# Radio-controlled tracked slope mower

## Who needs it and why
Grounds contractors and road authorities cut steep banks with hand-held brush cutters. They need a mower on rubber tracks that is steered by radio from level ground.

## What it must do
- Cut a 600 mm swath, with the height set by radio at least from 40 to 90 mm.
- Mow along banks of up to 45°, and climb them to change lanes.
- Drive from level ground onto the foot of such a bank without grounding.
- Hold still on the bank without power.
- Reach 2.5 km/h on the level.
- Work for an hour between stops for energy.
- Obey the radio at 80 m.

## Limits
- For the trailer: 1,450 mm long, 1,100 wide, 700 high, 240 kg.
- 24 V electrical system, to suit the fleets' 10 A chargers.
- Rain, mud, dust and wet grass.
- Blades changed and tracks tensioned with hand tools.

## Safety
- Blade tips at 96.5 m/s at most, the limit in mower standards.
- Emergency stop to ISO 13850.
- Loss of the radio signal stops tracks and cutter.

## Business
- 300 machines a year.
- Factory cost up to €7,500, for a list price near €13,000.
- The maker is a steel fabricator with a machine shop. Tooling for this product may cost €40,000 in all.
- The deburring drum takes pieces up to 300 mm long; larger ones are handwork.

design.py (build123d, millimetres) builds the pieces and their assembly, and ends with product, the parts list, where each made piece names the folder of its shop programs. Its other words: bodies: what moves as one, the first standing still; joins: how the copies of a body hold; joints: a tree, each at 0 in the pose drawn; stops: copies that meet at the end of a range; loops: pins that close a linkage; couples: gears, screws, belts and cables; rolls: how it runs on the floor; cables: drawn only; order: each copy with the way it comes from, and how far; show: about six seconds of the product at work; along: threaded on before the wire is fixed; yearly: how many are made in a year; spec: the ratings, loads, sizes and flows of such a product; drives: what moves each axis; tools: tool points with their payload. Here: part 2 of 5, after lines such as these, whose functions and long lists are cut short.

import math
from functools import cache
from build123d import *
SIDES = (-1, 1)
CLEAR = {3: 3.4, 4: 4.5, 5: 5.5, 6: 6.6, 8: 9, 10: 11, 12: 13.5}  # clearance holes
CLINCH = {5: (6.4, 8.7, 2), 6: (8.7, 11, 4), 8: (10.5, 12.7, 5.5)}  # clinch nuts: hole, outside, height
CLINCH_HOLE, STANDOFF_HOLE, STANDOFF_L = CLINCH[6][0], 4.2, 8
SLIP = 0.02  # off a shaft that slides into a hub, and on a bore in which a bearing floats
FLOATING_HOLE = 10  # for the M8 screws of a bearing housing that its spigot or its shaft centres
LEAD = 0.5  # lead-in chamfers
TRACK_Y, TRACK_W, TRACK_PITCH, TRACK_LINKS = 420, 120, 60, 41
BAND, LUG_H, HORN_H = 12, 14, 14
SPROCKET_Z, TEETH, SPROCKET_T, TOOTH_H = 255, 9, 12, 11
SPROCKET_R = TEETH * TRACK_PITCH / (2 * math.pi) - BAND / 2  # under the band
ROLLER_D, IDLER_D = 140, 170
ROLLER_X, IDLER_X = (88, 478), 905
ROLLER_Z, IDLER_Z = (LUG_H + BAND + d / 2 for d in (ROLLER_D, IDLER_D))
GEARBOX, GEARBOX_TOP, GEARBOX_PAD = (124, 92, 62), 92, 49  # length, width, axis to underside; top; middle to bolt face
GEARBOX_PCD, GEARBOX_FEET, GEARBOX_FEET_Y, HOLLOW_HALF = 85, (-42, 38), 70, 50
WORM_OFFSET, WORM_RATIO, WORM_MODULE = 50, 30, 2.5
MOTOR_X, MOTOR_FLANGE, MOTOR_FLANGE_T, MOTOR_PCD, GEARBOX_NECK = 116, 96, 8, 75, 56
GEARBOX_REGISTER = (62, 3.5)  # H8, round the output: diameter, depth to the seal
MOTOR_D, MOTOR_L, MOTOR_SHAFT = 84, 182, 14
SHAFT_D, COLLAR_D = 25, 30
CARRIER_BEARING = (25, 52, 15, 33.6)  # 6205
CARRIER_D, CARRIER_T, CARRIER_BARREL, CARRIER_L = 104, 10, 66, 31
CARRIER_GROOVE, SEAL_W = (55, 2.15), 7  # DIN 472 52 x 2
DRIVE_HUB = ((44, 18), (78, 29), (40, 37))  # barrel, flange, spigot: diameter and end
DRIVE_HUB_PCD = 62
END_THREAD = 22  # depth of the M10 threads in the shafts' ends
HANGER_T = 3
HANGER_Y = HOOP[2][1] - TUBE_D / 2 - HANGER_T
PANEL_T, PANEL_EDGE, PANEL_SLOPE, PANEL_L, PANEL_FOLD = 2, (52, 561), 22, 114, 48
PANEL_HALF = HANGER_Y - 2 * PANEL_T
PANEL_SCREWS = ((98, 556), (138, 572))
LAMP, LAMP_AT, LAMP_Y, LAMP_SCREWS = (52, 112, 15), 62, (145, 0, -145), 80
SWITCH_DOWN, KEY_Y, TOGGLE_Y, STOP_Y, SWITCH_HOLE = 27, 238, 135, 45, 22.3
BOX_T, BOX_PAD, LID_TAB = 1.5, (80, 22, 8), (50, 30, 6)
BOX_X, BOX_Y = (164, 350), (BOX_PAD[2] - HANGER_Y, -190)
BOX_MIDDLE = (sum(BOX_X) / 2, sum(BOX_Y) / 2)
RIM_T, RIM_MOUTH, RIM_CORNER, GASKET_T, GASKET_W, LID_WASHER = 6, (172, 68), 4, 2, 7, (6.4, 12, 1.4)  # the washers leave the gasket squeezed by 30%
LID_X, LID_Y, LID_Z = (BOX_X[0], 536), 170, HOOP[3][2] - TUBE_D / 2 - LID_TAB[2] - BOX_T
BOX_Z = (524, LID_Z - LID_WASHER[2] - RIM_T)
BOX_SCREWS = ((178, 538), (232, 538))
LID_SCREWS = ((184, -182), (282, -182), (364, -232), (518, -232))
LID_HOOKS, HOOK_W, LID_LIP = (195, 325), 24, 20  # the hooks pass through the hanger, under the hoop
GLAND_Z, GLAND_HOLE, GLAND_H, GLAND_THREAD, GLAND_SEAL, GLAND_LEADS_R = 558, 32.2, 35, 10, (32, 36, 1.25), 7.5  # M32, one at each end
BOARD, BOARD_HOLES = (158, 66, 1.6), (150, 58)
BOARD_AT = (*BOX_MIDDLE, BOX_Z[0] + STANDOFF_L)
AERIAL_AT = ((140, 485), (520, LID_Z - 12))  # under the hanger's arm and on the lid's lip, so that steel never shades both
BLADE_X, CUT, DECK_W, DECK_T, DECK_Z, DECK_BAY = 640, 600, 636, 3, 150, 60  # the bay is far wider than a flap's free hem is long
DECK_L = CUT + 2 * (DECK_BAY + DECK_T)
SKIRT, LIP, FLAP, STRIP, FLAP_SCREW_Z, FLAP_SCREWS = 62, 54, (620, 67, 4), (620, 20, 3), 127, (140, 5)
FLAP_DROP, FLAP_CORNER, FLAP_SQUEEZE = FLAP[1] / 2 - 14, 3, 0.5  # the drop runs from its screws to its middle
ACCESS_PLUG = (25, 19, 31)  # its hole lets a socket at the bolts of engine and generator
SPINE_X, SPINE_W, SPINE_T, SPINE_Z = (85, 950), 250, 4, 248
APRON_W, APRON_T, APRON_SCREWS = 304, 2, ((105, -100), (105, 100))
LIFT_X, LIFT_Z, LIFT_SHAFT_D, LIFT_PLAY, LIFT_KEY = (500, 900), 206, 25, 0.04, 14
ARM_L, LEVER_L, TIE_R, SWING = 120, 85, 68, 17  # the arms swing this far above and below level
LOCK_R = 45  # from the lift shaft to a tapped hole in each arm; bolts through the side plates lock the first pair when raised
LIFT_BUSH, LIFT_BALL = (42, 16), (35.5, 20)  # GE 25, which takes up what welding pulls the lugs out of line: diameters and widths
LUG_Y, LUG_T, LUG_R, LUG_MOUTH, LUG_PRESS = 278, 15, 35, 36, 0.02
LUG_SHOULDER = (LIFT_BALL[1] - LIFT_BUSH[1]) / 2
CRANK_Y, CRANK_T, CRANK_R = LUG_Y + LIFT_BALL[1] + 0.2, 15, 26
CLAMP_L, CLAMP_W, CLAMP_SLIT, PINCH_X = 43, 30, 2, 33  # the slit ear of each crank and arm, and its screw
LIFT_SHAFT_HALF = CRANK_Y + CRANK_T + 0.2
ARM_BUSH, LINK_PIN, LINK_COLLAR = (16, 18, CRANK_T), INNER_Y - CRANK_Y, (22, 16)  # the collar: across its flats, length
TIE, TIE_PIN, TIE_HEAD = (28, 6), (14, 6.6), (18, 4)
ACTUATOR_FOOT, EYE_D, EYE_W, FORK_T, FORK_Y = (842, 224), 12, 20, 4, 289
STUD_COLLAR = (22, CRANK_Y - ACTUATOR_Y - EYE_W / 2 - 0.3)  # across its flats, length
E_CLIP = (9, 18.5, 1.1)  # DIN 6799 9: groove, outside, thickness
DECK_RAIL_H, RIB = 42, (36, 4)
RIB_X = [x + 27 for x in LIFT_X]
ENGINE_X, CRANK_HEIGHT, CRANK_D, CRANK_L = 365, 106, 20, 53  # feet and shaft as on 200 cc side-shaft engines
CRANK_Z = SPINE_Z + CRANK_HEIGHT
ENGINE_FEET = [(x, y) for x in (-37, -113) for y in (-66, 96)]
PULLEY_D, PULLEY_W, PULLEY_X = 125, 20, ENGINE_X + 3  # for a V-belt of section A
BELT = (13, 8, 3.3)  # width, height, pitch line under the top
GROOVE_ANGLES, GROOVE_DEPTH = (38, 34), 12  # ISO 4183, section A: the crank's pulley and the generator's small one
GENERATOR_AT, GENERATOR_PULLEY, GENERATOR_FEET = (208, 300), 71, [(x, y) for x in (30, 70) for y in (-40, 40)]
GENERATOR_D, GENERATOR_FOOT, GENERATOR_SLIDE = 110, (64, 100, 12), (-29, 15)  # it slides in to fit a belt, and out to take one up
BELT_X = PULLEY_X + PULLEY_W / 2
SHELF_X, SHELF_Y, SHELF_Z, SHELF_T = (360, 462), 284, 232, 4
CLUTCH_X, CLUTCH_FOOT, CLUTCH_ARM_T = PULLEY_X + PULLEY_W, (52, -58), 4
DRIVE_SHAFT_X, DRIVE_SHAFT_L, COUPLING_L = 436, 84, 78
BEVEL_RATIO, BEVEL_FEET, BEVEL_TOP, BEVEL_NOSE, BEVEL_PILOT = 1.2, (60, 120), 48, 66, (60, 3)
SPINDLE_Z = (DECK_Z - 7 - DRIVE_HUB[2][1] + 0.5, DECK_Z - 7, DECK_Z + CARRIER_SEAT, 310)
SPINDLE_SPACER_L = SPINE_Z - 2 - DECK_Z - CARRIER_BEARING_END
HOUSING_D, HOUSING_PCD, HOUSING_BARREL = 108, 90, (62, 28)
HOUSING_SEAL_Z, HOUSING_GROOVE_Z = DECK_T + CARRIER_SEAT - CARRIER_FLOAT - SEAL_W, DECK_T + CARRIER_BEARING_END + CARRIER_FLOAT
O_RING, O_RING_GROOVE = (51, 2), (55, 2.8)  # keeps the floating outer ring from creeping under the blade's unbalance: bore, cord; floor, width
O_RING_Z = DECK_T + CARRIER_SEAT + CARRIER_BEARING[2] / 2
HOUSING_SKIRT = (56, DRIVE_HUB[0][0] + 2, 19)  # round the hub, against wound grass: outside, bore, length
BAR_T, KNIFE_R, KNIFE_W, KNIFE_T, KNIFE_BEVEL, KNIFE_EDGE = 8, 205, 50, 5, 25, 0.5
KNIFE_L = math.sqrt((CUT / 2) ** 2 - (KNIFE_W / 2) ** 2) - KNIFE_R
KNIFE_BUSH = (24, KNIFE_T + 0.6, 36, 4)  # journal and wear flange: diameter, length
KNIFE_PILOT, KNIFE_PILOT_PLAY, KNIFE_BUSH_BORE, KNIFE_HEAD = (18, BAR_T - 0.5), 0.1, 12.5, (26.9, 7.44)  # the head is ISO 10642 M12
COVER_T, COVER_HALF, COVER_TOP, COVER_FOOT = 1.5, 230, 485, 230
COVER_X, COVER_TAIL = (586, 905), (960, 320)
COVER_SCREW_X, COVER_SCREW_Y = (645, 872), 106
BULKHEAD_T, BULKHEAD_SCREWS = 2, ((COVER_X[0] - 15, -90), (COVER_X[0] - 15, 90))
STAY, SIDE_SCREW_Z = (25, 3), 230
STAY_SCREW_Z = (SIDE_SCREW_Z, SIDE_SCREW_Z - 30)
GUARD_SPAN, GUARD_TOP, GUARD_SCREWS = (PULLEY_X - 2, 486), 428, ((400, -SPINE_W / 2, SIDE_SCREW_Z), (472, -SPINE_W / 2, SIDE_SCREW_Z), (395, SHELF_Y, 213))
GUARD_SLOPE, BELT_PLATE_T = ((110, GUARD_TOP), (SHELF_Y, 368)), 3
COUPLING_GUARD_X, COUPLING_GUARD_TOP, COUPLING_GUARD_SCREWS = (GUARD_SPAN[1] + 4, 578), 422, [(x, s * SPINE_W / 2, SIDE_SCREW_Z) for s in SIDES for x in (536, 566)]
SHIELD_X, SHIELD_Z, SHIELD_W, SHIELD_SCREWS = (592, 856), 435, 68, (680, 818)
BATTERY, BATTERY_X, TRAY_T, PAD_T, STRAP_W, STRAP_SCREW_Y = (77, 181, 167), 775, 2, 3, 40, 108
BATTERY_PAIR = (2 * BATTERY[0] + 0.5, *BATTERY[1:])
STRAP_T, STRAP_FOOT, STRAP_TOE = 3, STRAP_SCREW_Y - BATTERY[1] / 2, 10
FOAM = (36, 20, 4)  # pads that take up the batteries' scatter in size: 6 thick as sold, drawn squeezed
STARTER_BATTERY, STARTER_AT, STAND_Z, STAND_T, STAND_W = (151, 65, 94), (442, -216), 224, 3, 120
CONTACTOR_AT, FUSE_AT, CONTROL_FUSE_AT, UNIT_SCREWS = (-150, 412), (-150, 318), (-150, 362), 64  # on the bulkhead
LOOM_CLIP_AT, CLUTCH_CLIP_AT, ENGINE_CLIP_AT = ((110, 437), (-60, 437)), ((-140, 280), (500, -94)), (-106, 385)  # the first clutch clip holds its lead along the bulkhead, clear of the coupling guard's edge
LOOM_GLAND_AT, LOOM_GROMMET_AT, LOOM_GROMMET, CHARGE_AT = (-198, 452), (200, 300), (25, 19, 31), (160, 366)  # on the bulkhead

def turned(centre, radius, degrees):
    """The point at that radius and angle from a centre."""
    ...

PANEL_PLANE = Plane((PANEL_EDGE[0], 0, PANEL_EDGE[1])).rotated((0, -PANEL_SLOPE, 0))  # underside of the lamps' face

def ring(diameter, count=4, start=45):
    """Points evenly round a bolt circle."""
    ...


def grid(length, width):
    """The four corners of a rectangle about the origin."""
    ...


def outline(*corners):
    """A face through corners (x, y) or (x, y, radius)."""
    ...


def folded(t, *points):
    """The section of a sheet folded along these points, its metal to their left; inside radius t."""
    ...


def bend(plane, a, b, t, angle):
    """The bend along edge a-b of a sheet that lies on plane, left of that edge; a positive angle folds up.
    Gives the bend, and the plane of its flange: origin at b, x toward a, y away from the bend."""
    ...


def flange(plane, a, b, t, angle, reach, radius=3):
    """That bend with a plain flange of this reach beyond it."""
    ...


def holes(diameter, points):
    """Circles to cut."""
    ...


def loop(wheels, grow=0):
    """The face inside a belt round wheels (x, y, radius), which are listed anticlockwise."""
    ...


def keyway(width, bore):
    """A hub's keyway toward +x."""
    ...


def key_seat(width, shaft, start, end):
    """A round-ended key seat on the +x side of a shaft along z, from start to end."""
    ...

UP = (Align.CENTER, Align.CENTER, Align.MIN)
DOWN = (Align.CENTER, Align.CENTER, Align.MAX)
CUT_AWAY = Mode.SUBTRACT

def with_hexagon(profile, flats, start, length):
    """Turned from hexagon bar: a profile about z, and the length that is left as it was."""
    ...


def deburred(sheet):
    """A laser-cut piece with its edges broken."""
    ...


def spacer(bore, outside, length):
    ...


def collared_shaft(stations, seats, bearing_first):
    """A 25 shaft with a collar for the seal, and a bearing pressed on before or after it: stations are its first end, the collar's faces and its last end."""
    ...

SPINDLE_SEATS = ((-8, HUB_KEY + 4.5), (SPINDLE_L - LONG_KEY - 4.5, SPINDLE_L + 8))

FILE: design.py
@cache
def make_lid_tab():
    """Welded under the top tube; its origin is the lid's last screw."""
    with BuildPart() as tab:
        with BuildSketch():
            with Locations((LID_TAB[0] / 2 - 13, 0)):
                RectangleRounded(*LID_TAB[:2], 4)
            Circle(CLEAR[6] / 2, mode=CUT_AWAY)
        extrude(amount=LID_TAB[2])
    return tab.part


SWITCH_PLANE = bend(PANEL_PLANE, (0, PANEL_HALF), (0, -PANEL_HALF), PANEL_T, -PANEL_FOLD)[1]  # back of the steep face


def panel_blank():
    t, half = PANEL_T, PANEL_HALF
    with BuildPart() as panel:
        with BuildSketch(PANEL_PLANE):
            add(outline((0, -half), (PANEL_L, -half), (PANEL_L, half), (0, half)))
            add(holes(CLEAR[4], [(LAMP_AT, y + s * LAMP_SCREWS / 2) for y in LAMP_Y for s in SIDES]), mode=CUT_AWAY)
            add(holes(10, [(LAMP_AT, y) for y in LAMP_Y]), mode=CUT_AWAY)
        extrude(amount=t)
        add(bend(PANEL_PLANE, (0, half), (0, -half), t, -PANEL_FOLD)[0])
        with BuildSketch(SWITCH_PLANE):
            add(outline((0, 0), (2 * half, 0), (2 * half, 86, 5), (half + 22, 86, 10), (half - 54, 45, 10), (0, 45, 5)))  # cut back over the recoil starter
            add(holes(SWITCH_HOLE, [(half + y, SWITCH_DOWN) for y in (KEY_Y, STOP_Y)]) + holes(12.2, [(half + TOGGLE_Y, SWITCH_DOWN)]), mode=CUT_AWAY)
        extrude(amount=t)
        add(flange(PANEL_PLANE, (PANEL_L, -half), (PANEL_L, half), t, PANEL_SLOPE - 90, 9))
        add(flange(PANEL_PLANE, (14, -half), (PANEL_L - 16, -half), t, -90, 32))
        add(flange(PANEL_PLANE, (PANEL_L - 16, half), (14, half), t, -90, 32))
        with BuildSketch(Plane.XZ):
            add(holes(CLINCH_HOLE, PANEL_SCREWS))
        extrude(amount=HANGER_Y, both=True, mode=CUT_AWAY)
    return panel.part


@cache
def make_panel():
    return deburred(panel_blank())


BOARD_POSTS = [(BOARD_AT[0] + x, BOARD_AT[1] + y) for x, y in grid(*BOARD_HOLES)]


BOX_INSIDE = (BOX_Y[1] - BOX_Y[0] - 2 * BOX_T, BOX_Z[1] - BOX_Z[0] - BOX_T)  # width, depth
RIM_SCREWS = [(x - BOX_MIDDLE[0], y - BOX_MIDDLE[1]) for x, y in LID_SCREWS[:3]]
PAD_X = (BOX_SCREWS[0][0] + BOX_SCREWS[1][0]) / 2


@cache
def make_control_box():
    """Floor and long walls; ends and rim are seam-welded to it."""
    near, far, floor = BOX_Y[0] + BOX_T, BOX_Y[1] - BOX_T, BOX_Z[0] + BOX_T
    with BuildPart() as box:
        extrude(Plane.YZ.offset(BOX_X[0]) * folded(BOX_T, (far, BOX_Z[1]), (far, floor), (near, floor), (near, BOX_Z[1])), amount=BOX_X[1] - BOX_X[0], dir=(1, 0, 0))
        with BuildSketch(Plane.XY.offset(BOX_Z[0])):
            add(holes(STANDOFF_HOLE, BOARD_POSTS))
        extrude(amount=BOX_T, mode=CUT_AWAY)
    return box.part


@cache
def make_box_end():
    """Its origin is the middle of the edge that stands on the floor."""
    half, high = BOX_INSIDE[0] / 2, BOX_INSIDE[1]
    with BuildPart() as end:
        with BuildSketch():
            add(outline((-half, 0, BOX_T), (half, 0, BOX_T), (half, high), (-half, high)))
            add(holes(GLAND_HOLE, [(0, GLAND_Z - BOX_Z[0] - BOX_T)]), mode=CUT_AWAY)
        extrude(amount=BOX_T)
    return end.part


@cache
def make_box_rim():
    """Its origin is the middle of the box."""
    front, near, rear, far = BOX_X[0] - BOX_MIDDLE[0], -RIM_MOUTH[1] / 2 - GASKET_W, RIM_SCREWS[2][0] + 11, RIM_SCREWS[0][1] + 11
    with BuildPart() as rim:
        with BuildSketch():
            add(outline((front, near, 2), (rear, near, 6), (rear, far, 6), (front, far, 2)))
            RectangleRounded(*RIM_MOUTH, RIM_CORNER, mode=CUT_AWAY)
            add(holes(6, RIM_SCREWS), mode=CUT_AWAY)
        extrude(amount=RIM_T)
    return rim.part


@cache
def make_box_gasket():
    """Runs inside the lid's screws; its ears hold their washers."""
    with BuildPart() as gasket:
        with BuildSketch():
            RectangleRounded(RIM_MOUTH[0] + 2 * GASKET_W, RIM_MOUTH[1] + 2 * GASKET_W, 3)
            with Locations(*RIM_SCREWS[:2]):
                RectangleRounded(20, 20, 5)
            with Locations((RIM_SCREWS[2][0] - 5, RIM_SCREWS[2][1])):
                RectangleRounded(30, 20, 5)
            RectangleRounded(*RIM_MOUTH, RIM_CORNER, mode=CUT_AWAY)
            add(holes(LID_WASHER[1], RIM_SCREWS), mode=CUT_AWAY)
        extrude(amount=GASKET_T)
    return gasket.part


@cache
def make_box_pad():
    """Welded on the box's side, so that its screws make no hole in it."""
    with BuildPart() as pad:
        with BuildSketch():
            RectangleRounded(*BOX_PAD[:2], 4)
            add(holes(6, [(x - PAD_X, 0) for x, _ in BOX_SCREWS]), mode=CUT_AWAY)
        extrude(amount=BOX_PAD[2])
    return pad.part


def box_lid_blank():
    with BuildPart() as lid:
        extrude(Plane.YZ.offset(LID_X[0]) * folded(BOX_T, (0.5 - HANGER_Y, 0), (-LID_Y + 1, 0), (-LID_Y + 1, -LID_LIP)), amount=LID_X[1] - LID_X[0], dir=(1, 0, 0))
        with BuildSketch():
            with Locations(*[(x, -HANGER_Y) for x in LID_HOOKS]):
                RectangleRounded(HOOK_W, 2 * HANGER_T, 2)
        extrude(amount=BOX_T)
        with BuildSketch():
            add(holes(CLEAR[6], LID_SCREWS[:3]) + holes(CLINCH_HOLE, LID_SCREWS[3:]))
        extrude(amount=BOX_T, mode=CUT_AWAY)
        with BuildSketch(Plane.XZ.offset(LID_Y - 1)):
            add(holes(CLEAR[5], [(AERIAL_AT[1][0], AERIAL_AT[1][1] - LID_Z)]))
        extrude(amount=-BOX_T, mode=CUT_AWAY)
    return lid.part


@cache
def make_box_lid():
    return deburred(box_lid_blank())


@cache
def make_control_board():
    with BuildPart() as board:
        with BuildSketch():
            Rectangle(*BOARD[:2])
            add(holes(3.2, grid(*BOARD_HOLES)), mode=CUT_AWAY)
        extrude(amount=BOARD[2])
    return board.part


# ---- Deck and lift ----

FLAP_HOLES = [(k - (FLAP_SCREWS[1] - 1) / 2) * FLAP_SCREWS[0] for k in range(FLAP_SCREWS[1])]
ENGINE_BOLTS = [(ENGINE_X + x, y) for x, y in ENGINE_FEET]
GENERATOR_BOLTS = [(BELT_X + x, GENERATOR_AT[0] + y) for x, y in GENERATOR_FEET]
ACCESS_AT = [(x, y) for x, y in ENGINE_BOLTS + GENERATOR_BOLTS if x > BLADE_X - DECK_L / 2]


def deck_blank():
    """Its origin is the spindle's axis, on its top."""
    t, top = DECK_T, Plane.XY.offset(-DECK_T)
    end, half = DECK_L / 2 - 2 * t, DECK_W / 2 - 2 * t
    with BuildPart() as deck:
        with BuildSketch(top):
            Rectangle(2 * end, 2 * half)
            Circle(HOUSING_BARREL[0] / 2 + 1, mode=CUT_AWAY)
            add(holes(CLINCH[8][0], ring(HOUSING_PCD)) + holes(ACCESS_PLUG[0], [(x - BLADE_X, y) for x, y in ACCESS_AT]), mode=CUT_AWAY)
        extrude(amount=t)
        for s in SIDES:
            add(flange(top, (s * (end - 1), s * half), (s * (1 - end), s * half), t, -90, SKIRT - 2 * t, 8))
            add(flange(top, (s * end, s * (1 - half)), (s * end, s * (half - 1)), t, -90, LIP - 2 * t))
        with BuildSketch(Plane.YZ):
            add(holes(CLEAR[6], [(y, FLAP_SCREW_Z - DECK_Z) for y in FLAP_HOLES]))
        extrude(amount=DECK_L, both=True, mode=CUT_AWAY)
    return deck.part


@cache
def make_deck():
    return deburred(deck_blank())


def flap_bar(size, drop):
    with BuildPart() as bar:
        with BuildSketch():
            with Locations((0, -drop)):
                RectangleRounded(*size[:2], FLAP_CORNER)
            add(holes(CLEAR[6], [(x, 0) for x in FLAP_HOLES]), mode=CUT_AWAY)
        extrude(amount=size[2])
    return bar.part


@cache
def make_flap():
    return flap_bar(FLAP, FLAP_DROP)


@cache
def make_flap_strip():
    return deburred(flap_bar(STRIP, 0))


BEVEL_BOLTS = [(BLADE_X + x, y) for x, y in grid(*BEVEL_FEET)]
STRAP_SCREWS = [(BATTERY_X, s * STRAP_SCREW_Y) for s in SIDES]
CLUTCH_SCREW = (CLUTCH_X + CLUTCH_FOOT[0], CLUTCH_FOOT[1])
SPINE_TOP_NUTS = [*APRON_SCREWS, *BULKHEAD_SCREWS, *STRAP_SCREWS, CLUTCH_SCREW]
STAY_SCREWS = [(COVER_SCREW_X[1], s * SPINE_W / 2, z) for s in SIDES for z in STAY_SCREW_Z]
SPINE_SIDE_NUTS = sorted([*GUARD_SCREWS[:2], *COUPLING_GUARD_SCREWS, *STAY_SCREWS], key=lambda p: p[1])


def spine_blank():
    """The channel along the deck that carries engine, bevel gearbox and batteries."""
    t, y, deck_edge = SPINE_T, SPINE_W / 2 - SPINE_T, BLADE_X - DECK_L / 2
    with BuildPart() as spine:
        extrude(Plane.YZ.offset(SPINE_X[0]) * folded(t, (-y, DECK_Z), (-y, SPINE_Z - t), (y, SPINE_Z - t), (y, DECK_Z)), amount=SPINE_X[1] - SPINE_X[0], dir=(1, 0, 0))
        with BuildSketch(Plane.XZ):
            add(outline((0, 100), (deck_edge + 10, 100), (deck_edge + 10, DECK_Z + 10, 10), (255, 208, 10), (0, 208)))  # clears the chassis's cross tube
            add(holes(LIFT_SHAFT_D + 6, [(x, LIFT_Z) for x in LIFT_X]))
            with Locations((BLADE_X, 191)):
                RectangleRounded(120, 58, 10)  # windows, to weld and wash through
            with Locations((415, 186), (785, 186)):
                RectangleRounded(100, 44, 15)
            with Locations(*[(x, DECK_Z) for x in RIB_X]):
                RectangleRounded(RIB[1] + 0.6, 2 * RIB[0], 0.25)
        extrude(amount=SPINE_W, both=True, mode=CUT_AWAY)
        with BuildSketch(Plane.XY.offset(SPINE_Z)):
            add(holes(CLEAR[8], ENGINE_BOLTS))  # the drive shaft lines the engine up before these are tightened
            add(holes(BEVEL_PILOT[0] + 0.3, [(BLADE_X, 0)]) + holes(CLINCH[8][0], BEVEL_BOLTS) + holes(CLINCH_HOLE, SPINE_TOP_NUTS) + holes(CLINCH[5][0], CLUTCH_CLIP_AT[1:]))
        extrude(amount=-t, mode=CUT_AWAY)
        with Locations(*[Plane(p, z_dir=(0, p[1], 0)).location for p in SPINE_SIDE_NUTS]):
            Hole(CLINCH_HOLE / 2, t + 1)
    return spine.part


@cache
def make_spine():
    return deburred(spine_blank())


def apron_blank():
    with BuildPart() as apron:
        extrude(Plane.XZ * folded(APRON_T, (18, -15), (80, 0), (122, 0)), amount=APRON_W / 2, both=True)
        with BuildSketch():
            add(holes(CLEAR[6], APRON_SCREWS))
        extrude(amount=APRON_T, mode=CUT_AWAY)
    return apron.part


@cache
def make_apron():
    return deburred(apron_blank())


@cache
def make_shaft_lug():
    """Stands on the deck; its origin is its hole, on the inner face. The bearing is pressed in from outside, against a shoulder."""
    low, seat = DECK_Z - LIFT_Z, (LIFT_BUSH[0] - LUG_PRESS) / 2
    with BuildPart() as lug:
        with BuildSketch():
            add(outline((-LUG_R, low), (LUG_R, low), (LUG_R, LUG_R, LUG_R - 2), (-LUG_R, LUG_R, LUG_R - 2)))
            Circle(LUG_MOUTH / 2, mode=CUT_AWAY)
        extrude(amount=LUG_T)
        with Locations((0, 0, LUG_T)):
            CounterSinkHole(seat, seat + LEAD, LUG_T - LUG_SHOULDER, 90)
    return lug.part


def fork_cheek(start, end, toe):
    """Half of the actuator's fork, on a foot that runs from start to end and is toe high there; its origin is its hole."""
    (x, z), head = ACTUATOR_FOOT, 14
    low, top = DECK_Z - z, DECK_Z + DECK_RAIL_H - z
    with BuildPart() as cheek:
        with BuildSketch():
            add(outline((start - x, low), (end - x, low), (end - x, low + toe, 3), (18, top, 3), (head, head, head - 2), (-head, head, head - 2), (-18, top, 6), (start - x, low + toe, 3)))
            Circle(EYE_D / 2 + 0.15, mode=CUT_AWAY)
        extrude(amount=FORK_T / 2, both=True)
    return cheek.part


@cache
def make_deck_rail():
    """Joins the near shaft lugs, so that the actuator's thrust stays out of the deck's sheet."""
    return fork_cheek(LIFT_X[0] + LUG_R, LIFT_X[1] - LUG_R, DECK_RAIL_H)


@cache
def make_actuator_lug():
    return fork_cheek(ACTUATOR_FOOT[0] - 120, RIB_X[1] - RIB[1] / 2, 20)


@cache
def make_deck_rib():
    """Carries the spine out to the shaft lugs; x runs across the deck."""
    with BuildPart() as rib:
        with BuildSketch():
            add(outline((-LUG_Y, 0), (LUG_Y, 0), (LUG_Y, RIB[0]), (-LUG_Y, RIB[0])))
        extrude(amount=RIB[1] / 2, both=True)
    return rib.part


LIFT_SEATS = [sorted((s * (CRANK_Y - 4), s * (LIFT_SHAFT_HALF + 8))) for s in SIDES]


@cache
def make_lift_shaft():
    with BuildPart() as shaft:
        Cylinder((LIFT_SHAFT_D - LIFT_PLAY) / 2, 2 * LIFT_SHAFT_HALF)
        chamfer(shaft.edges().filter_by(GeomType.CIRCLE), LEAD)
        with Locations(Location((0, 0, LIFT_SHAFT_HALF)), Location((0, 0, -LIFT_SHAFT_HALF), (180, 0, 0))):
            Cylinder(5, END_THREAD, align=DOWN, mode=CUT_AWAY)
            Cylinder(4.25, END_THREAD + 5, align=DOWN, mode=CUT_AWAY)
        for start, end in LIFT_SEATS:
            add(key_seat(8, LIFT_SHAFT_D, start, end), mode=CUT_AWAY)
    return shaft.part


def lift_blank(lever=0):
    """The arm lies along +x and the clamp's ear along -x; a crank has a lever along -y too."""
    with BuildPart() as plate:
        with BuildSketch():
            add(loop([(0, 0, CRANK_R), (ARM_L, 0, 17)]))
            add(outline((0, -CLAMP_W / 2), (0, CLAMP_W / 2), (-CLAMP_L, CLAMP_W / 2, 3), (-CLAMP_L, -CLAMP_W / 2, 3)))
            if lever:
                add(loop([(0, 0, CRANK_R - 2), (0, -lever, 15)]))
                add(holes(10, [(0, -r) for r in {TIE_R, lever}]), mode=CUT_AWAY)
            Circle(LIFT_SHAFT_D / 2, mode=CUT_AWAY)
            add(keyway(8, LIFT_SHAFT_D), mode=CUT_AWAY)
            add(holes(ARM_BUSH[1], [(ARM_L, 0)]) + holes(10, [(LOCK_R, 0)]), mode=CUT_AWAY)
        extrude(amount=CRANK_T / 2, both=True)
    return plate.part


def lift_plate(lever=0):
    """The key sets it, and a screw across the slit clamps it on its shaft without play."""
    with BuildPart() as plate:
        add(lift_blank(lever))
        Box(CLAMP_L, CLAMP_SLIT, CRANK_T, align=(Align.MAX, Align.CENTER, Align.CENTER), mode=CUT_AWAY)
        with Locations(Plane.XZ.shift_origin((-PINCH_X, 0, 0))):
            Cylinder(CLEAR[8] / 2, CLAMP_W / 2, align=UP, mode=CUT_AWAY)
            Cylinder(4, CLAMP_W / 2, align=DOWN, mode=CUT_AWAY)
    return plate.part


@cache
def make_lift_crank():
    return lift_plate(LEVER_L)


@cache
def make_tie_crank():
    return lift_plate(TIE_R)


@cache
def make_lift_arm():
    return lift_plate()


def tie_bar_blank():
    span = LIFT_X[1] - LIFT_X[0]
    with BuildPart() as bar:
        with BuildSketch():
            with Locations((span / 2, 0)):
                SlotCenterToCenter(span, TIE[0])
            add(holes(TIE_PIN[0], [(0, 0), (span, 0)]), mode=CUT_AWAY)
        extrude(amount=TIE[1])
    return bar.part


@cache
def make_tie_bar():
    return deburred(tie_bar_blank())


@cache
def make_link_pin():
    """A spanner holds its collar, which a bolt draws against the bare side plate at z = 0."""
    r = (ARM_BUSH[0] - LIFT_PLAY) / 2
    with BuildPart() as pin:
        add(with_hexagon([(0, 0), (r, 0), (r, LINK_PIN - LEAD), (r - LEAD, LINK_PIN), (0, LINK_PIN)], LINK_COLLAR[0], 0, LINK_COLLAR[1]))
        Hole(5)
    return pin.part


STUD_GROOVE = (E_CLIP[0], STUD_COLLAR[1] + EYE_W + 0.6, E_CLIP[2] + 0.1)  # diameter, start, width
STUD_END, STUD_THREAD, STUD_RELIEF = STUD_GROOVE[1] + 4, CRANK_T - 1, (7.8, 2.3)
STUD_SHANK = [(0, -STUD_THREAD), (4, -STUD_THREAD), (5, 1 - STUD_THREAD), (5, -STUD_RELIEF[1]), (STUD_RELIEF[0] / 2, -STUD_RELIEF[1]), (STUD_RELIEF[0] / 2, 0)]  # M10


@cache
def make_tie_pin():
    """A shoulder screw, screwed into its crank with locking compound."""
    r, long = (TIE_PIN[0] - LIFT_PLAY) / 2, TIE_PIN[1]
    return with_hexagon([*STUD_SHANK, (r - LEAD, 0), (r, LEAD), (r, long), (0, long)], TIE_HEAD[0], long, TIE_HEAD[1])


@cache
def make_actuator_stud():
    """Screwed into the crank by its hexagon, with locking compound."""
    (flats, long), (groove, start, wide), r = STUD_COLLAR, STUD_GROOVE, (EYE_D - LIFT_PLAY) / 2
    return with_hexagon([*STUD_SHANK, (r, 0), (r, start), (groove / 2, start), (groove / 2, start + wide), (r, start + wide), (r, STUD_END - LEAD), (r - LEAD, STUD_END), (0, STUD_END)], flats, 0, long)


# ---- Cutter drive ----

PULLEY_R = PULLEY_D / 2 + BELT[2]
PULLEY_GROOVE, GENERATOR_GROOVE = ((BELT[0] / 2, BELT[0] / 2 - GROOVE_DEPTH * math.tan(math.radians(a / 2)), GROOVE_DEPTH) for a in GROOVE_ANGLES)  # half widths at rim and floor, depth


@cache
def make_crank_pulley():
    top, floor, deep = PULLEY_GROOVE
    bore, half = CRANK_D / 2, PULLEY_W / 2
    with BuildPart() as pulley:
        with BuildSketch(Plane.XZ):
            add(outline((bore, -half), (PULLEY_R, -half), (PULLEY_R, -top), (PULLEY_R - deep, -floor), (PULLEY_R - deep, floor), (PULLEY_R, top), (PULLEY_R, half), (bore + LEAD, half), (bore, half - LEAD)))
        revolve(axis=Axis.Z)
        extrude(keyway(5, CRANK_D), amount=half, both=True, mode=CUT_AWAY)
    return pulley.part


DRIVE_KEY = 25
DRIVE_SHAFT_SEATS = ((2, 2 + DRIVE_KEY), (DRIVE_SHAFT_L - 2 - DRIVE_KEY, DRIVE_SHAFT_L - 2))


@cache
def make_drive_shaft():
    with BuildPart() as shaft:
        Cylinder((CRANK_D - SLIP) / 2, DRIVE_SHAFT_L, align=UP)
        chamfer(shaft.edges().filter_by(GeomType.CIRCLE), LEAD)
        for start, end in DRIVE_SHAFT_SEATS:
            add(key_seat(6, CRANK_D, start, end), mode=CUT_AWAY)
    return shaft.part


@cache
def make_spindle():
    return collared_shaft(SPINDLE_Z, SPINDLE_SEATS, False)


@cache
def make_spindle_housing():
    """Bolted under the deck at z = 0, where the spindle has centred it. Skirt and seal lie between the grass and the bearing, which floats."""
    seat, rim, (barrel, top), (skirt, mouth, drop) = (CARRIER_BEARING[1] + SLIP) / 2, HOUSING_D / 2, HOUSING_BARREL, HOUSING_SKIRT
    (groove, wide), z = CARRIER_GROOVE, HOUSING_GROOVE_Z
    floor, (low, high) = O_RING_GROOVE[0] / 2, (O_RING_Z + s * O_RING_GROOVE[1] / 2 for s in SIDES)
    with BuildPart() as housing:
        with BuildSketch(Plane.XZ):
            add(outline(
                (mouth / 2, -drop), (skirt / 2 - LEAD, -drop), (skirt / 2, LEAD - drop), (skirt / 2, -CARRIER_T), (rim - LEAD, -CARRIER_T), (rim, LEAD - CARRIER_T), (rim, 0), (barrel / 2, 0),
                (barrel / 2, top - LEAD), (barrel / 2 - LEAD, top), (seat + LEAD, top), (seat, top - LEAD),
                (seat, z + wide), (groove / 2, z + wide), (groove / 2, z), (seat, z), (seat, high), (floor, high), (floor, low), (seat, low), (seat, HOUSING_SEAL_Z), (mouth / 2, HOUSING_SEAL_Z)))
        revolve(axis=Axis.Z)
        with Locations(*ring(HOUSING_PCD)):
            Hole(FLOATING_HOLE / 2)
    return housing.part


@cache
def make_spindle_spacer():
    return spacer(SHAFT_D + 0.2, COLLAR_D, SPINDLE_SPACER_L)


def blade_bar_blank():
    with BuildPart() as bar:
        with BuildSketch():
            add(loop([(0, 0, 44), (KNIFE_R, 0, 24)]))
            add(loop([(0, 0, 44), (-KNIFE_R, 0, 24)]))
            Circle(DRIVE_HUB[2][0] / 2 + 0.15, mode=CUT_AWAY)
            add(holes(CLEAR[8], ring(DRIVE_HUB_PCD)) + holes(KNIFE_PILOT[0], [(s * KNIFE_R, 0) for s in SIDES]), mode=CUT_AWAY)
        extrude(amount=BAR_T)
    return bar.part


@cache
def make_blade_bar():
    return deburred(blade_bar_blank())


def knife_blank():
    half = KNIFE_W / 2
    with BuildPart() as blank:
        with BuildSketch():
            add(outline((-half, -half, half - 1), (KNIFE_L, -half), (KNIFE_L, half), (-half, half, half - 1)))
            Circle(KNIFE_BUSH[0] / 2 + 0.4, mode=CUT_AWAY)
        extrude(amount=KNIFE_T)
    return blank.part


@cache
def make_knife():
    """It leads with its -y edge. The other is bevelled on the other face, so that it cuts at the same height when turned over."""
    half = KNIFE_W / 2
    run = (KNIFE_T - KNIFE_EDGE) / math.tan(math.radians(KNIFE_BEVEL))
    with BuildPart() as knife:
        add(knife_blank())
        with BuildSketch(Plane.YZ.offset(half)):
            add(outline((-half, KNIFE_EDGE), (-half, KNIFE_T), (run - half, KNIFE_T)))
            add(outline((half, KNIFE_T - KNIFE_EDGE), (half, 0), (half - run, 0)))
        extrude(amount=KNIFE_L, mode=CUT_AWAY)
    return knife.part


@cache
def make_knife_bush():
    """Hardened. Its pilot takes the knife's pull into the bar at z = 0, and the bolt's head lies sunk in its flange."""
    (journal, long, rim, t), pilot, bore, head = KNIFE_BUSH, (KNIFE_PILOT[0] - KNIFE_PILOT_PLAY) / 2, KNIFE_BUSH_BORE / 2, KNIFE_HEAD[0] / 2
    low, end = -KNIFE_PILOT[1], long + t
    with BuildPart() as bush:
        with BuildSketch(Plane.XZ):
            add(outline(
                (bore, low), (pilot - LEAD, low), (pilot, low + LEAD), (pilot, 0), (journal / 2, 0), (journal / 2, long - 0.4), (journal / 2 + 0.4, long), (rim / 2, long), (rim / 2, end - 2), (rim / 2 - 2, end),
                (head, end), (bore, end - head + bore)))
        revolve(axis=Axis.Z)
    return bush.part


@cache
def make_generator_shelf():
    t = SHELF_T
    with BuildPart() as shelf:
        extrude(Plane.YZ.offset(SHELF_X[0]) * folded(t, (SPINE_W / 2, SHELF_Z - t), (SHELF_Y - t, SHELF_Z - t), (SHELF_Y - t, DECK_Z)), amount=SHELF_X[1] - SHELF_X[0], dir=(1, 0, 0))
        with BuildSketch(Plane.XY.offset(SHELF_Z)):
            with Locations(*[(x, y + sum(GENERATOR_SLIDE) / 2) for x, y in GENERATOR_BOLTS]):
                SlotCenterToCenter(GENERATOR_SLIDE[1] - GENERATOR_SLIDE[0], CLEAR[8], rotation=90)
        extrude(amount=-t, mode=CUT_AWAY)
        with Locations(Plane(GUARD_SCREWS[2], z_dir=(0, 1, 0))):
            Hole(CLINCH_HOLE / 2, t + 1)
    return shelf.part


# ---- Covers and battery holders ----

def belt_plate_blank():
    """Welded on spine and shelf, it shuts the belt guard toward the engine; the crankcase fills its gap."""
    near, (knee, edge), t = -SPINE_W / 2, GUARD_SLOPE, COVER_T
    with BuildPart() as plate:
        with BuildSketch():
            add(outline((near, SPINE_Z), (-near, SPINE_Z), (-near, SHELF_Z), (edge[0] + t, SHELF_Z), (edge[0] + t, edge[1] + t, 3), (knee[0], knee[1] + t), (near, GUARD_TOP + t, 3)))
            add(outline((-85, CRANK_Z - 69, 20), (89, CRANK_Z - 69, 20), (89, CRANK_Z + 81, 43), (-85, CRANK_Z + 81, 43)), mode=CUT_AWAY)
            add(outline((-66, CRANK_Z), (70, CRANK_Z), (70, GUARD_TOP + 10), (-66, GUARD_TOP + 10)), mode=CUT_AWAY)  # the clutch comes down here
            add(holes(CLINCH[5][0], [ENGINE_CLIP_AT]), mode=CUT_AWAY)
        extrude(amount=BELT_PLATE_T)
    return plate.part


@cache
def make_belt_plate():
    return deburred(belt_plate_blank())


def belt_guard_blank():
    """Butts against the belt plate; its end wall arches over the generator."""
    near, (start, end), (knee, edge), t = -SPINE_W / 2, GUARD_SPAN, GUARD_SLOPE, COVER_T
    slope = Plane((end, *knee), x_dir=(1, 0, 0), z_dir=(0, knee[1] - edge[1], edge[0] - knee[0]))
    corner, wall = bend(slope, (0, 24), (0, 170), t, -90)
    outer, inner = (wall.from_local_coords((x, 0)) for x in (0, 170 - 24))
    (y, z), r = GENERATOR_AT, GENERATOR_D / 2 + 3
    with BuildPart() as guard:
        extrude(Plane.YZ.offset(start) * folded(t, (near, SIDE_SCREW_Z - 9), (near, GUARD_TOP), knee, edge, (SHELF_Y, GUARD_SCREWS[2][2] - 12)), amount=end - start, dir=(1, 0, 0))
        add(corner)
        with BuildSketch(Plane.YZ.offset(end + t)):
            add(outline((inner.Y, inner.Z), (outer.Y, outer.Z), (outer.Y, z + 28), (y - r, z + 28), (y - r, SPINE_Z + 4, 3), (inner.Y, SPINE_Z + 4, 3)))
            add(loop([(y, z, r), (y + GENERATOR_SLIDE[1], z, r)]), mode=CUT_AWAY)
        extrude(amount=t)
        with BuildSketch(Plane.XZ.offset(-SHELF_Y)):
            add(outline((420, 180), (600, 180), (600, LIFT_Z + LUG_R + 2), (420, LIFT_Z + LUG_R + 2, 8)))  # clears the shaft lug
        extrude(amount=5, both=True, mode=CUT_AWAY)
        with Locations(*[Plane(p, z_dir=(0, p[1], 0)).location for p in GUARD_SCREWS]):
            Cylinder(CLEAR[6] / 2, 10, mode=CUT_AWAY)
    return guard.part


@cache
def make_belt_guard():
    return deburred(belt_guard_blank())


def coupling_guard_blank():
    """Lifts out under the cage, and then lets the belt guard out."""
    y, foot = SPINE_W / 2, SIDE_SCREW_Z - 9
    with BuildPart() as guard:
        extrude(Plane.YZ.offset(COUPLING_GUARD_X[0]) * folded(COVER_T, (-y, foot), (-y, COUPLING_GUARD_TOP), (y, COUPLING_GUARD_TOP), (y, foot)), amount=COUPLING_GUARD_X[1] - COUPLING_GUARD_X[0], dir=(1, 0, 0))
        with BuildSketch(Plane.XZ):
            add(holes(CLEAR[6], [(x, z) for x, _, z in COUPLING_GUARD_SCREWS[:2]]))
        extrude(amount=SPINE_W, both=True, mode=CUT_AWAY)
    return guard.part


@cache
def make_coupling_guard():
    return deburred(coupling_guard_blank())


UNIT_HOLES = [(y + s * UNIT_SCREWS / 2, z) for y, z in (CONTACTOR_AT, FUSE_AT, CONTROL_FUSE_AT) for s in SIDES]

def bulkhead_blank():
    t, x, top, half = BULKHEAD_T, COVER_X[0], COVER_TOP - COVER_T, COVER_HALF - 2 * COVER_T - 1
    face = Plane.YZ.offset(x)
    with BuildPart() as bulkhead:
        with BuildSketch(face):
            add(outline((-half, SPINE_Z + 2 * t), (-36, SPINE_Z + 2 * t), (-36, CRANK_Z + 36, 30), (36, CRANK_Z + 36, 30), (36, SPINE_Z + 2 * t), (half, SPINE_Z + 2 * t), (half, top - 2 * t), (-half, top - 2 * t)))
            add(holes(CLEAR[5], UNIT_HOLES) + holes(CLINCH[5][0], [*LOOM_CLIP_AT, CLUTCH_CLIP_AT[0]]), mode=CUT_AWAY)
            add(holes(GLAND_HOLE, [LOOM_GLAND_AT]) + holes(LOOM_GROMMET[0], [LOOM_GROMMET_AT]) + holes(SWITCH_HOLE, [CHARGE_AT]), mode=CUT_AWAY)
        extrude(amount=t)
        add(flange(face, (half - 1, top - 2 * t), (1 - half, top - 2 * t), t, 90, COVER_SCREW_X[0] - x + 12))
        for y in (-SPINE_W / 2 + 10, 65):
            add(flange(face, (y, SPINE_Z + 2 * t), (y + 50, SPINE_Z + 2 * t), t, -90, 24))
        with BuildSketch(Plane.XY.offset(top)):
            add(holes(CLINCH_HOLE, [(COVER_SCREW_X[0], s * COVER_SCREW_Y) for s in SIDES]))
        extrude(amount=-t, mode=CUT_AWAY)
        with BuildSketch(Plane.XY.offset(SPINE_Z)):
            add(holes(CLEAR[6], BULKHEAD_SCREWS))
        extrude(amount=t, mode=CUT_AWAY)
    return bulkhead.part


@cache
def make_bulkhead():
    return deburred(bulkhead_blank())


STAY_TOP = COVER_TOP - COVER_T - STAY[1]
STAY_LINE = [(s * SPINE_W / 2, z) for s, z in ((-1, STAY_SCREW_Z[1] - 10), (-1, STAY_TOP), (1, STAY_TOP), (1, STAY_SCREW_Z[1] - 10))]


@cache
def make_cover_stay():
    w, t = STAY
    with BuildPart() as stay:
        extrude(Plane.YZ * folded(t, *STAY_LINE), amount=w / 2, both=True)
        with BuildSketch(Plane.XZ):
            add(holes(CLEAR[6], [(0, z) for z in STAY_SCREW_Z]))
        extrude(amount=SPINE_W, both=True, mode=CUT_AWAY)
        with BuildSketch(Plane.XY.offset(STAY_TOP)):
            add(holes(CLINCH_HOLE, [(0, s * COVER_SCREW_Y) for s in SIDES]))
        extrude(amount=t, mode=CUT_AWAY)
    return stay.part


def red_cover_blank():
    t, top, half = COVER_T, Plane.XY.offset(COVER_TOP - COVER_T), COVER_HALF - 2 * COVER_T
    (x0, x1), (tail, knee) = COVER_X, COVER_TAIL
    side = outline((x0, COVER_TOP - 2 * t), (x1 - 1, COVER_TOP - 2 * t), (tail, knee, 5), (tail, COVER_FOOT, 8), (x0, COVER_FOOT, 8))
    back = folded(t, (x0, COVER_TOP - t), (x1 + 1, COVER_TOP - t), (tail, knee), (tail, COVER_FOOT))
    with BuildPart() as cover:
        extrude(Plane.XZ * back, amount=half, both=True)
        for s in SIDES:
            add(bend(top, *[(x0, s * half), (x1 - 1, s * half)][::-s], t, -90)[0])
            extrude(Plane.XZ.offset(-s * COVER_HALF) * side, amount=t, dir=(0, -s, 0))
        with BuildSketch(top):
            add(holes(CLEAR[6], [(x, s * COVER_SCREW_Y) for x in COVER_SCREW_X for s in SIDES]))
        extrude(amount=t, mode=CUT_AWAY)
        with BuildSketch(Plane.XZ.offset(-COVER_HALF)):
            add(holes(CLINCH_HOLE, [(x, SHIELD_Z - 18) for x in SHIELD_SCREWS]))
        extrude(amount=t, mode=CUT_AWAY)
    return cover.part


@cache
def make_red_cover():
    return deburred(red_cover_blank())


def heat_shield_blank():
    """Turns the exhaust away from the cover's side."""
    with BuildPart() as shield:
        extrude(Plane.YZ.offset(SHIELD_X[0]) * folded(COVER_T, (SHIELD_W, 0), (0, 0), (0, -30)), amount=SHIELD_X[1] - SHIELD_X[0], dir=(1, 0, 0))
        with BuildSketch(Plane.XZ):
            add(holes(CLEAR[6], [(x, -18) for x in SHIELD_SCREWS]))
        extrude(amount=-COVER_T, mode=CUT_AWAY)
    return shield.part


@cache
def make_heat_shield():
    return deburred(heat_shield_blank())


def tray(length, width):
    """Its lips hold a battery of that length; the strap's screws hold it."""
    x, foot = length / 2 + FOAM[2] + TRAY_T, width / 2 + STRAP_FOOT
    with BuildPart() as sheet:
        extrude(Plane.XZ * folded(TRAY_T, (-x, 24), (-x, 0), (x, 0), (x, 24)), amount=foot + STRAP_TOE, both=True)
        with Locations(*[(0, s * foot) for s in SIDES]):
            Hole(CLEAR[6] / 2)
    return sheet.part


@cache
def make_battery_tray():
    return tray(*BATTERY_PAIR[:2])


@cache
def make_starter_tray():
    return tray(*STARTER_BATTERY[:2])


def pad(length, width, t=PAD_T):
    with BuildPart() as rubber:
        with BuildSketch():
            RectangleRounded(length, width, 4)
        extrude(amount=t)
    return rubber.part


@cache
def make_battery_pad():
    return pad(2 * BATTERY[0] - 4, BATTERY[1] - 2)


@cache
def make_starter_pad():
    return pad(STARTER_BATTERY[0] - 4, STARTER_BATTERY[1] - 2)


@cache
def make_foam_pad():
    return pad(*FOAM)


def hat(battery):
    """The line of a strap over a battery, which it presses through foam."""
    y, toe, top = battery[1] / 2 + FOAM[2], battery[1] / 2 + STRAP_FOOT + STRAP_TOE, battery[2] + PAD_T + FOAM[2]
    return [(-toe, 0), (-y, 0), (-y, top), (y, top), (y, 0), (toe, 0)]


def strap(line):
    with BuildPart() as bar:
        extrude(Plane.YZ * folded(STRAP_T, *line), amount=STRAP_W / 2, both=True)
        with Locations(*[(0, s * (line[-1][0] - STRAP_TOE)) for s in SIDES]):
            Hole(CLEAR[6] / 2)
    return bar.part


BATTERY_STRAP, STARTER_STRAP = hat(BATTERY), hat(STARTER_BATTERY)
STARTER_SCREWS = [(STARTER_AT[0], STARTER_AT[1] + s * (STARTER_BATTERY[1] / 2 + STRAP_FOOT)) for s in SIDES]


@cache
def make_battery_strap():
    return strap(BATTERY_STRAP)


@cache
def make_starter_strap():
    return strap(STARTER_STRAP)


@cache
def make_battery_stand():
    t, x, high = STAND_T, STARTER_BATTERY[0] / 2 + 3, STAND_Z - DECK_Z
    with BuildPart() as stand:
        extrude(Plane.XZ * folded(t, (-x, 0), (-x, high - t), (x, high - t), (x, 0)), amount=STAND_W / 2, both=True)
        with Locations(*[(0, y - STARTER_AT[1]) for _, y in STARTER_SCREWS]):
            Hole(CLINCH_HOLE / 2)
    return stand.part


# ---- Bought units ----

def turned_body(*profile):
    """A round body about z from its corners (radius, z)."""
    with BuildPart() as body:
        with BuildSketch(Plane.XZ):
            add(outline(*profile))
        revolve(axis=Axis.Z)
    return body.part


@cache
def make_ring(bore, outside, width):
    with BuildPart() as band:
        Cylinder(outside / 2, width, align=UP)
        Hole(bore / 2)
    return band.part


@cache
def make_o_ring(bore, cord):
    with BuildPart() as o_ring:
        Torus((bore + cord) / 2, cord / 2)
    return o_ring.part


@cache
def make_lip_seal(shaft, outside, width):
    """DIN 3760: open toward z = 0, its lip drawn into the shaft."""
    r, rim, lip = shaft / 2, outside / 2, shaft / 2 - 0.3
    return turned_body((rim, 0), (rim, width), (r + 0.4, width), (r + 0.4, 3), (lip, 2), (lip, 1.4), (r + 0.6, 0.6), (r + 2, 0.6), (r + 2, width - 2), (rim - 2, width - 2), (rim - 2, 0))


TRACK_WHEELS = [(ROLLER_X[0], ROLLER_Z, ROLLER_D / 2), (IDLER_X, IDLER_Z, IDLER_D / 2), (0, SPROCKET_Z, SPROCKET_R)]


@cache
def make_track():
    """Staggered lugs outside; in each link a sprocket hole, and between links a pair of guide horns inside."""
    cords = (Plane.XZ * loop(TRACK_WHEELS, BAND / 2)).outer_wire()
    first = cords.param_at_point((-SPROCKET_R - BAND / 2, 0, SPROCKET_Z))

    def stations(shift):
        places = [(first + (k + shift) / TRACK_LINKS) % 1 for k in range(TRACK_LINKS)]
        return [Plane(cords @ u, x_dir=cords % u, z_dir=(cords % u).cross(Vector(0, -1, 0))).location for u in places]

    base, tip, edge = BAND / 2, BAND / 2 + LUG_H, TRACK_W / 2
    lug = Solid.extrude(Plane.XZ * outline((-13, base - 3), (13, base - 3), (7, tip), (-7, tip)), (0, edge, 0)) & Solid.extrude(Plane.YZ.offset(-15) * outline((9, 0), (edge - 1, 0), (edge - 1, base + 2), (edge - 7, tip), (12, tip)), (30, 0, 0))
    bar = Solid.extrude(Plane.XZ.offset(14) * outline((-10, base - 3), (10, base - 3), (6, tip - 5), (-6, tip - 5)), (0, 28, 0))
    horn = Solid.extrude(Plane.XZ * outline((-12, 2 - base), (12, 2 - base), (5, -base - HORN_H), (-5, -base - HORN_H)), (0, 7, 0))
    with BuildPart() as track:
        extrude(Plane.XZ * (loop(TRACK_WHEELS, BAND) - loop(TRACK_WHEELS)), amount=edge, both=True)
        add([p * lug for p in stations(0.25)] + [p * Rot(0, 0, 180) * lug for p in stations(0.75)] + [p * bar for p in stations(0.5)] + [p * Pos(0, y, 0) * horn for p in stations(0.5) for y in (-15, 8)])
        with Locations(*stations(0)):
            Box(30, 16, BAND + 10, mode=CUT_AWAY)
        extrude(Plane.XZ * loop(TRACK_WHEELS, BAND + LUG_H + 0.01), amount=edge + 1, both=True, mode=Mode.INTERSECT)
    return track.part


MOTOR_BOLTS = ring(MOTOR_PCD, start=0)


@cache
def make_gearbox_case():
    (length, width, low), worm = GEARBOX, Plane.YZ.shift_origin((0, 0, WORM_OFFSET))
    middle, high = (GEARBOX_TOP - low) / 2, GEARBOX_TOP + low
    with BuildPart() as case:
        with BuildSketch(Plane.XZ):
            with Locations((0, middle)):
                RectangleRounded(length, high, 5)
        extrude(amount=width / 2, both=True)
        with BuildSketch(Plane.XZ.offset(width / 2), Plane.XZ.offset(4 - width / 2)):  # ribbed sides
            with Locations((0, middle)):
                RectangleRounded(length - 12, high - 12, 5)
            for angle in (0, 45, 90, 135):
                Rectangle(2 * high, 4, rotation=angle, mode=CUT_AWAY)
            add(holes(40, [(-18, 62)]), mode=CUT_AWAY)
        extrude(amount=-4, mode=CUT_AWAY)
        with Locations((0, 0, GEARBOX_TOP)):  # ribbed top
            with GridLocations(1, 44, 1, 2):
                Box(length - 26, 9, 8, mode=CUT_AWAY)
            Box(44, 26, 2, mode=CUT_AWAY)
            with GridLocations(84, width, 2, 2):
                Box(9, 22, 16, mode=CUT_AWAY)
        with Locations((-length / 2, 0, -16)):  # ribbed front
            with GridLocations(1, 22, 1, 3):
                Box(8, 16, 68, mode=CUT_AWAY)
        Cylinder(50, 2 * GEARBOX_PAD, rotation=(90, 0, 0))
        with Locations(worm):
            add(Solid.extrude(outline(*[(a * GEARBOX_NECK / 2, b * GEARBOX_NECK / 2, 6) for a, b in ((-1, -1), (1, -1), (1, 1), (-1, 1))]), (0, 0, MOTOR_X)))
            with Locations((0, 0, MOTOR_X)):
                Cylinder(MOTOR_FLANGE / 2, MOTOR_FLANGE_T, align=DOWN)
                Cylinder(30.05, 3, align=DOWN, mode=CUT_AWAY)
                with Locations(*MOTOR_BOLTS):
                    Cylinder(CLEAR[6] / 2, MOTOR_FLANGE_T, align=DOWN, mode=CUT_AWAY)
            Hole(23.5)
        for diameter, wide in ((86, 40), (68, 74), (GEARBOX_REGISTER[0], 2 * GEARBOX_PAD)):  # wheel's room, bearing seats, seal seats
            Cylinder(diameter / 2, wide, rotation=(90, 0, 0), mode=CUT_AWAY)
        with Locations(*[Plane((x, s * GEARBOX_PAD, z), z_dir=(0, s, 0)).location for s in SIDES for x, z in ring(GEARBOX_PCD)], *[Location((x, s * GEARBOX_FEET_Y / 2, -low), (180, 0, 0)) for x in GEARBOX_FEET for s in SIDES]):
            Cylinder(4, 15, align=DOWN, mode=CUT_AWAY)
        with Locations(*[Plane((-18, s * width / 2, 65), z_dir=(0, s, 0)).location for s in SIDES]):
            Cylinder(14, 4, align=DOWN, mode=CUT_AWAY)
    return case.part


WORM_LEAD, WORM_R = math.pi * WORM_MODULE, WORM_OFFSET - WORM_RATIO * WORM_MODULE / 2


@cache
def make_worm():
    """Along z, with the motor's bore at its +z end; a groove faces +x at z = 0."""
    root, tip, turns = WORM_R - 1.25 * WORM_MODULE, WORM_R + WORM_MODULE, 5
    start = -turns * WORM_LEAD / 2
    tooth = Plane.XZ * outline((root - 0.5, -2.9), (tip, -0.8), (tip, 0.8), (root - 0.5, 2.9))
    turn = Solid.sweep(tooth, Wire([Edge.make_helix(WORM_LEAD, WORM_LEAD, WORM_R)]), is_frenet=True)
    with BuildPart() as worm:
        add(turned_body((0, -56), (12.45, -56), (12.45, -40), (root, -36), (root, 36), (12.45, 40), (12.45, MOTOR_X - 6), (MOTOR_SHAFT / 2, MOTOR_X - 6), (MOTOR_SHAFT / 2, MOTOR_X - 32), (0, MOTOR_X - 32)))
        extrude(Plane.XY.offset(MOTOR_X - 32) * keyway(5, MOTOR_SHAFT), amount=30, mode=CUT_AWAY)
        for k in range(turns):
            add(Pos(0, 0, start + k * WORM_LEAD) * turn)
    return worm.part


@cache
def make_worm_wheel():
    pitch, face = WORM_RATIO * WORM_MODULE / 2, 16
    twist = math.degrees(face * WORM_LEAD / (2 * math.pi * WORM_R) / pitch)
    corners = [turned((0, 0), r, 90 - twist / 2 + 360 * k / WORM_RATIO + a) for k in range(WORM_RATIO) for r, a in ((pitch - 3.2, -4), (pitch + 2.2, -0.9), (pitch + 2.2, 0.9), (pitch - 3.2, 4))]
    with BuildPart() as wheel:
        add(Solid.extrude_linear_with_rotation(Pos(0, 0, -face / 2) * outline(*corners), (0, 0, 0), (0, 0, face), twist))
        Hole(24)
    return wheel.part


@cache
def make_hollow_shaft():
    bore, end = SHAFT_D / 2, HOLLOW_HALF
    with BuildPart() as shaft:
        add(turned_body((bore, -end), (19.95, -end), (19.95, -21.8), (24, -21.8), (24, 21.8), (19.95, 21.8), (19.95, end), (bore, end)))
        extrude(keyway(8, SHAFT_D), amount=end, both=True, mode=CUT_AWAY)
    return shaft.part


@cache
def make_plug(diameter, height):
    with BuildPart() as plug:
        Cylinder(diameter / 2, height, align=UP)
    return plug.part


@cache
def make_motor_shield():
    with BuildPart() as shield:
        add(turned_body((8, -2.5), (30, -2.5), (30, 0), (46, 0), (46, 24), (44, 26), (17.5, 26), (17.5, 12), (8, 12)))
        with Locations(*MOTOR_BOLTS):
            Cylinder(3, 14, align=UP, mode=CUT_AWAY)
    return shield.part


@cache
def make_motor_barrel():
    r, end = MOTOR_D / 2, MOTOR_L - 16
    with BuildPart() as barrel:
        add(turned_body((38, 26), (r, 26), (r, end), (38, end), (38, 123), (17.5, 123), (17.5, 112), (38, 112)))
        with Locations((0, 0, 26)):
            with PolarLocations(r, 8, start_angle=22.5):
                Box(6, 9, end - 26, align=UP)
    return barrel.part


@cache
def make_motor_tail():
    with BuildPart() as tail:
        add(turned_body((38, 0), (45, 0), (45, 16, 5), (0, 16), (0, 12), (38, 12)))
    return tail.part


@cache
def make_motor_rotor():
    r = MOTOR_SHAFT / 2 - SLIP / 2
    with BuildPart() as rotor:
        add(turned_body((0, -30), (r, -30), (r, -1), (7.45, -1), (7.45, 23.2), (10, 23.2), (10, 34), (21.5, 34), (21.5, 104), (10, 104), (10, 111.8), (7.45, 111.8), (7.45, 160), (0, 160)))
        with Locations((r - 0.5, 0, -18)):
            Box(5, 4.96, 22)  # key
    return rotor.part


@cache
def make_crankcase():
    """The engine's origin is the crank's axis at the flange; the shaft points to +x, the cylinder leans to +y."""
    barrel = Plane((-85, 0, 0), x_dir=(1, 0, 0), z_dir=(0, math.cos(math.radians(25)), math.sin(math.radians(25))))
    with BuildPart() as case:
        with BuildSketch(Plane.YZ):
            add(outline((-82, -62, 25), (86, -62, 25), (86, 78, 40), (-82, 78, 40)))
        extrude(amount=-150)
        with Locations((-75, 15, -CRANK_HEIGHT)):
            Box(112, 190, 12, align=UP)
            Box(112, 124, 50, align=UP)
        with Locations(*[(x, y, -CRANK_HEIGHT) for x, y in ENGINE_FEET]):
            Cylinder(CLEAR[8] / 2, 12, align=UP, mode=CUT_AWAY)
        with Locations(barrel):
            Cylinder(42, 180, align=UP)
            with Locations(*[(0, 0, 92 + 10 * k) for k in range(9)]):
                Box(116, 104, 3)  # cooling fins
            with Locations((0, 0, 178)):
                Box(84, 76, 34, align=UP)
        with Locations(Plane.YZ):
            Cylinder(12.55, 70, align=DOWN, mode=CUT_AWAY)
            with Locations((0, 0, -50)):
                Cylinder(50, 50, align=DOWN, mode=CUT_AWAY)
        with Locations((-60, 150, 110)):
            Cylinder(14, 36, align=UP)  # exhaust stub
    return case.part


@cache
def make_fan_shroud():
    with BuildPart() as shroud:
        extrude(Plane.YZ.offset(-150) * loop([(0, 0, 102), (140, 62, 50)]), amount=-82)
        fillet(shroud.edges().group_by(Axis.X)[0], 14)
    return shroud.part


@cache
def make_recoil_starter():
    with BuildPart() as recoil:
        add(turned_body((0, 0), (94, 0), (94, 4), (92, 4), (89, 45, 5), (82, 45), (80, 41), (0, 43)))
        with Locations((0, 0, 18)):
            with PolarLocations(91, 24):
                Box(8, 7, 20, mode=CUT_AWAY)  # air slots
        with Locations((0, 0, 40)):
            with PolarLocations(72, 3, start_angle=90):
                Cylinder(5, 5, align=UP)
        with Locations(Location((0, 0, 20), (0, 0, 55))):
            with Locations((98, 0)):
                Cylinder(8, 30, rotation=(0, 90, 0))
            with Locations((116, 0)):
                Cylinder(9, 64, rotation=(90, 0, 0))  # pull handle
    return recoil.part
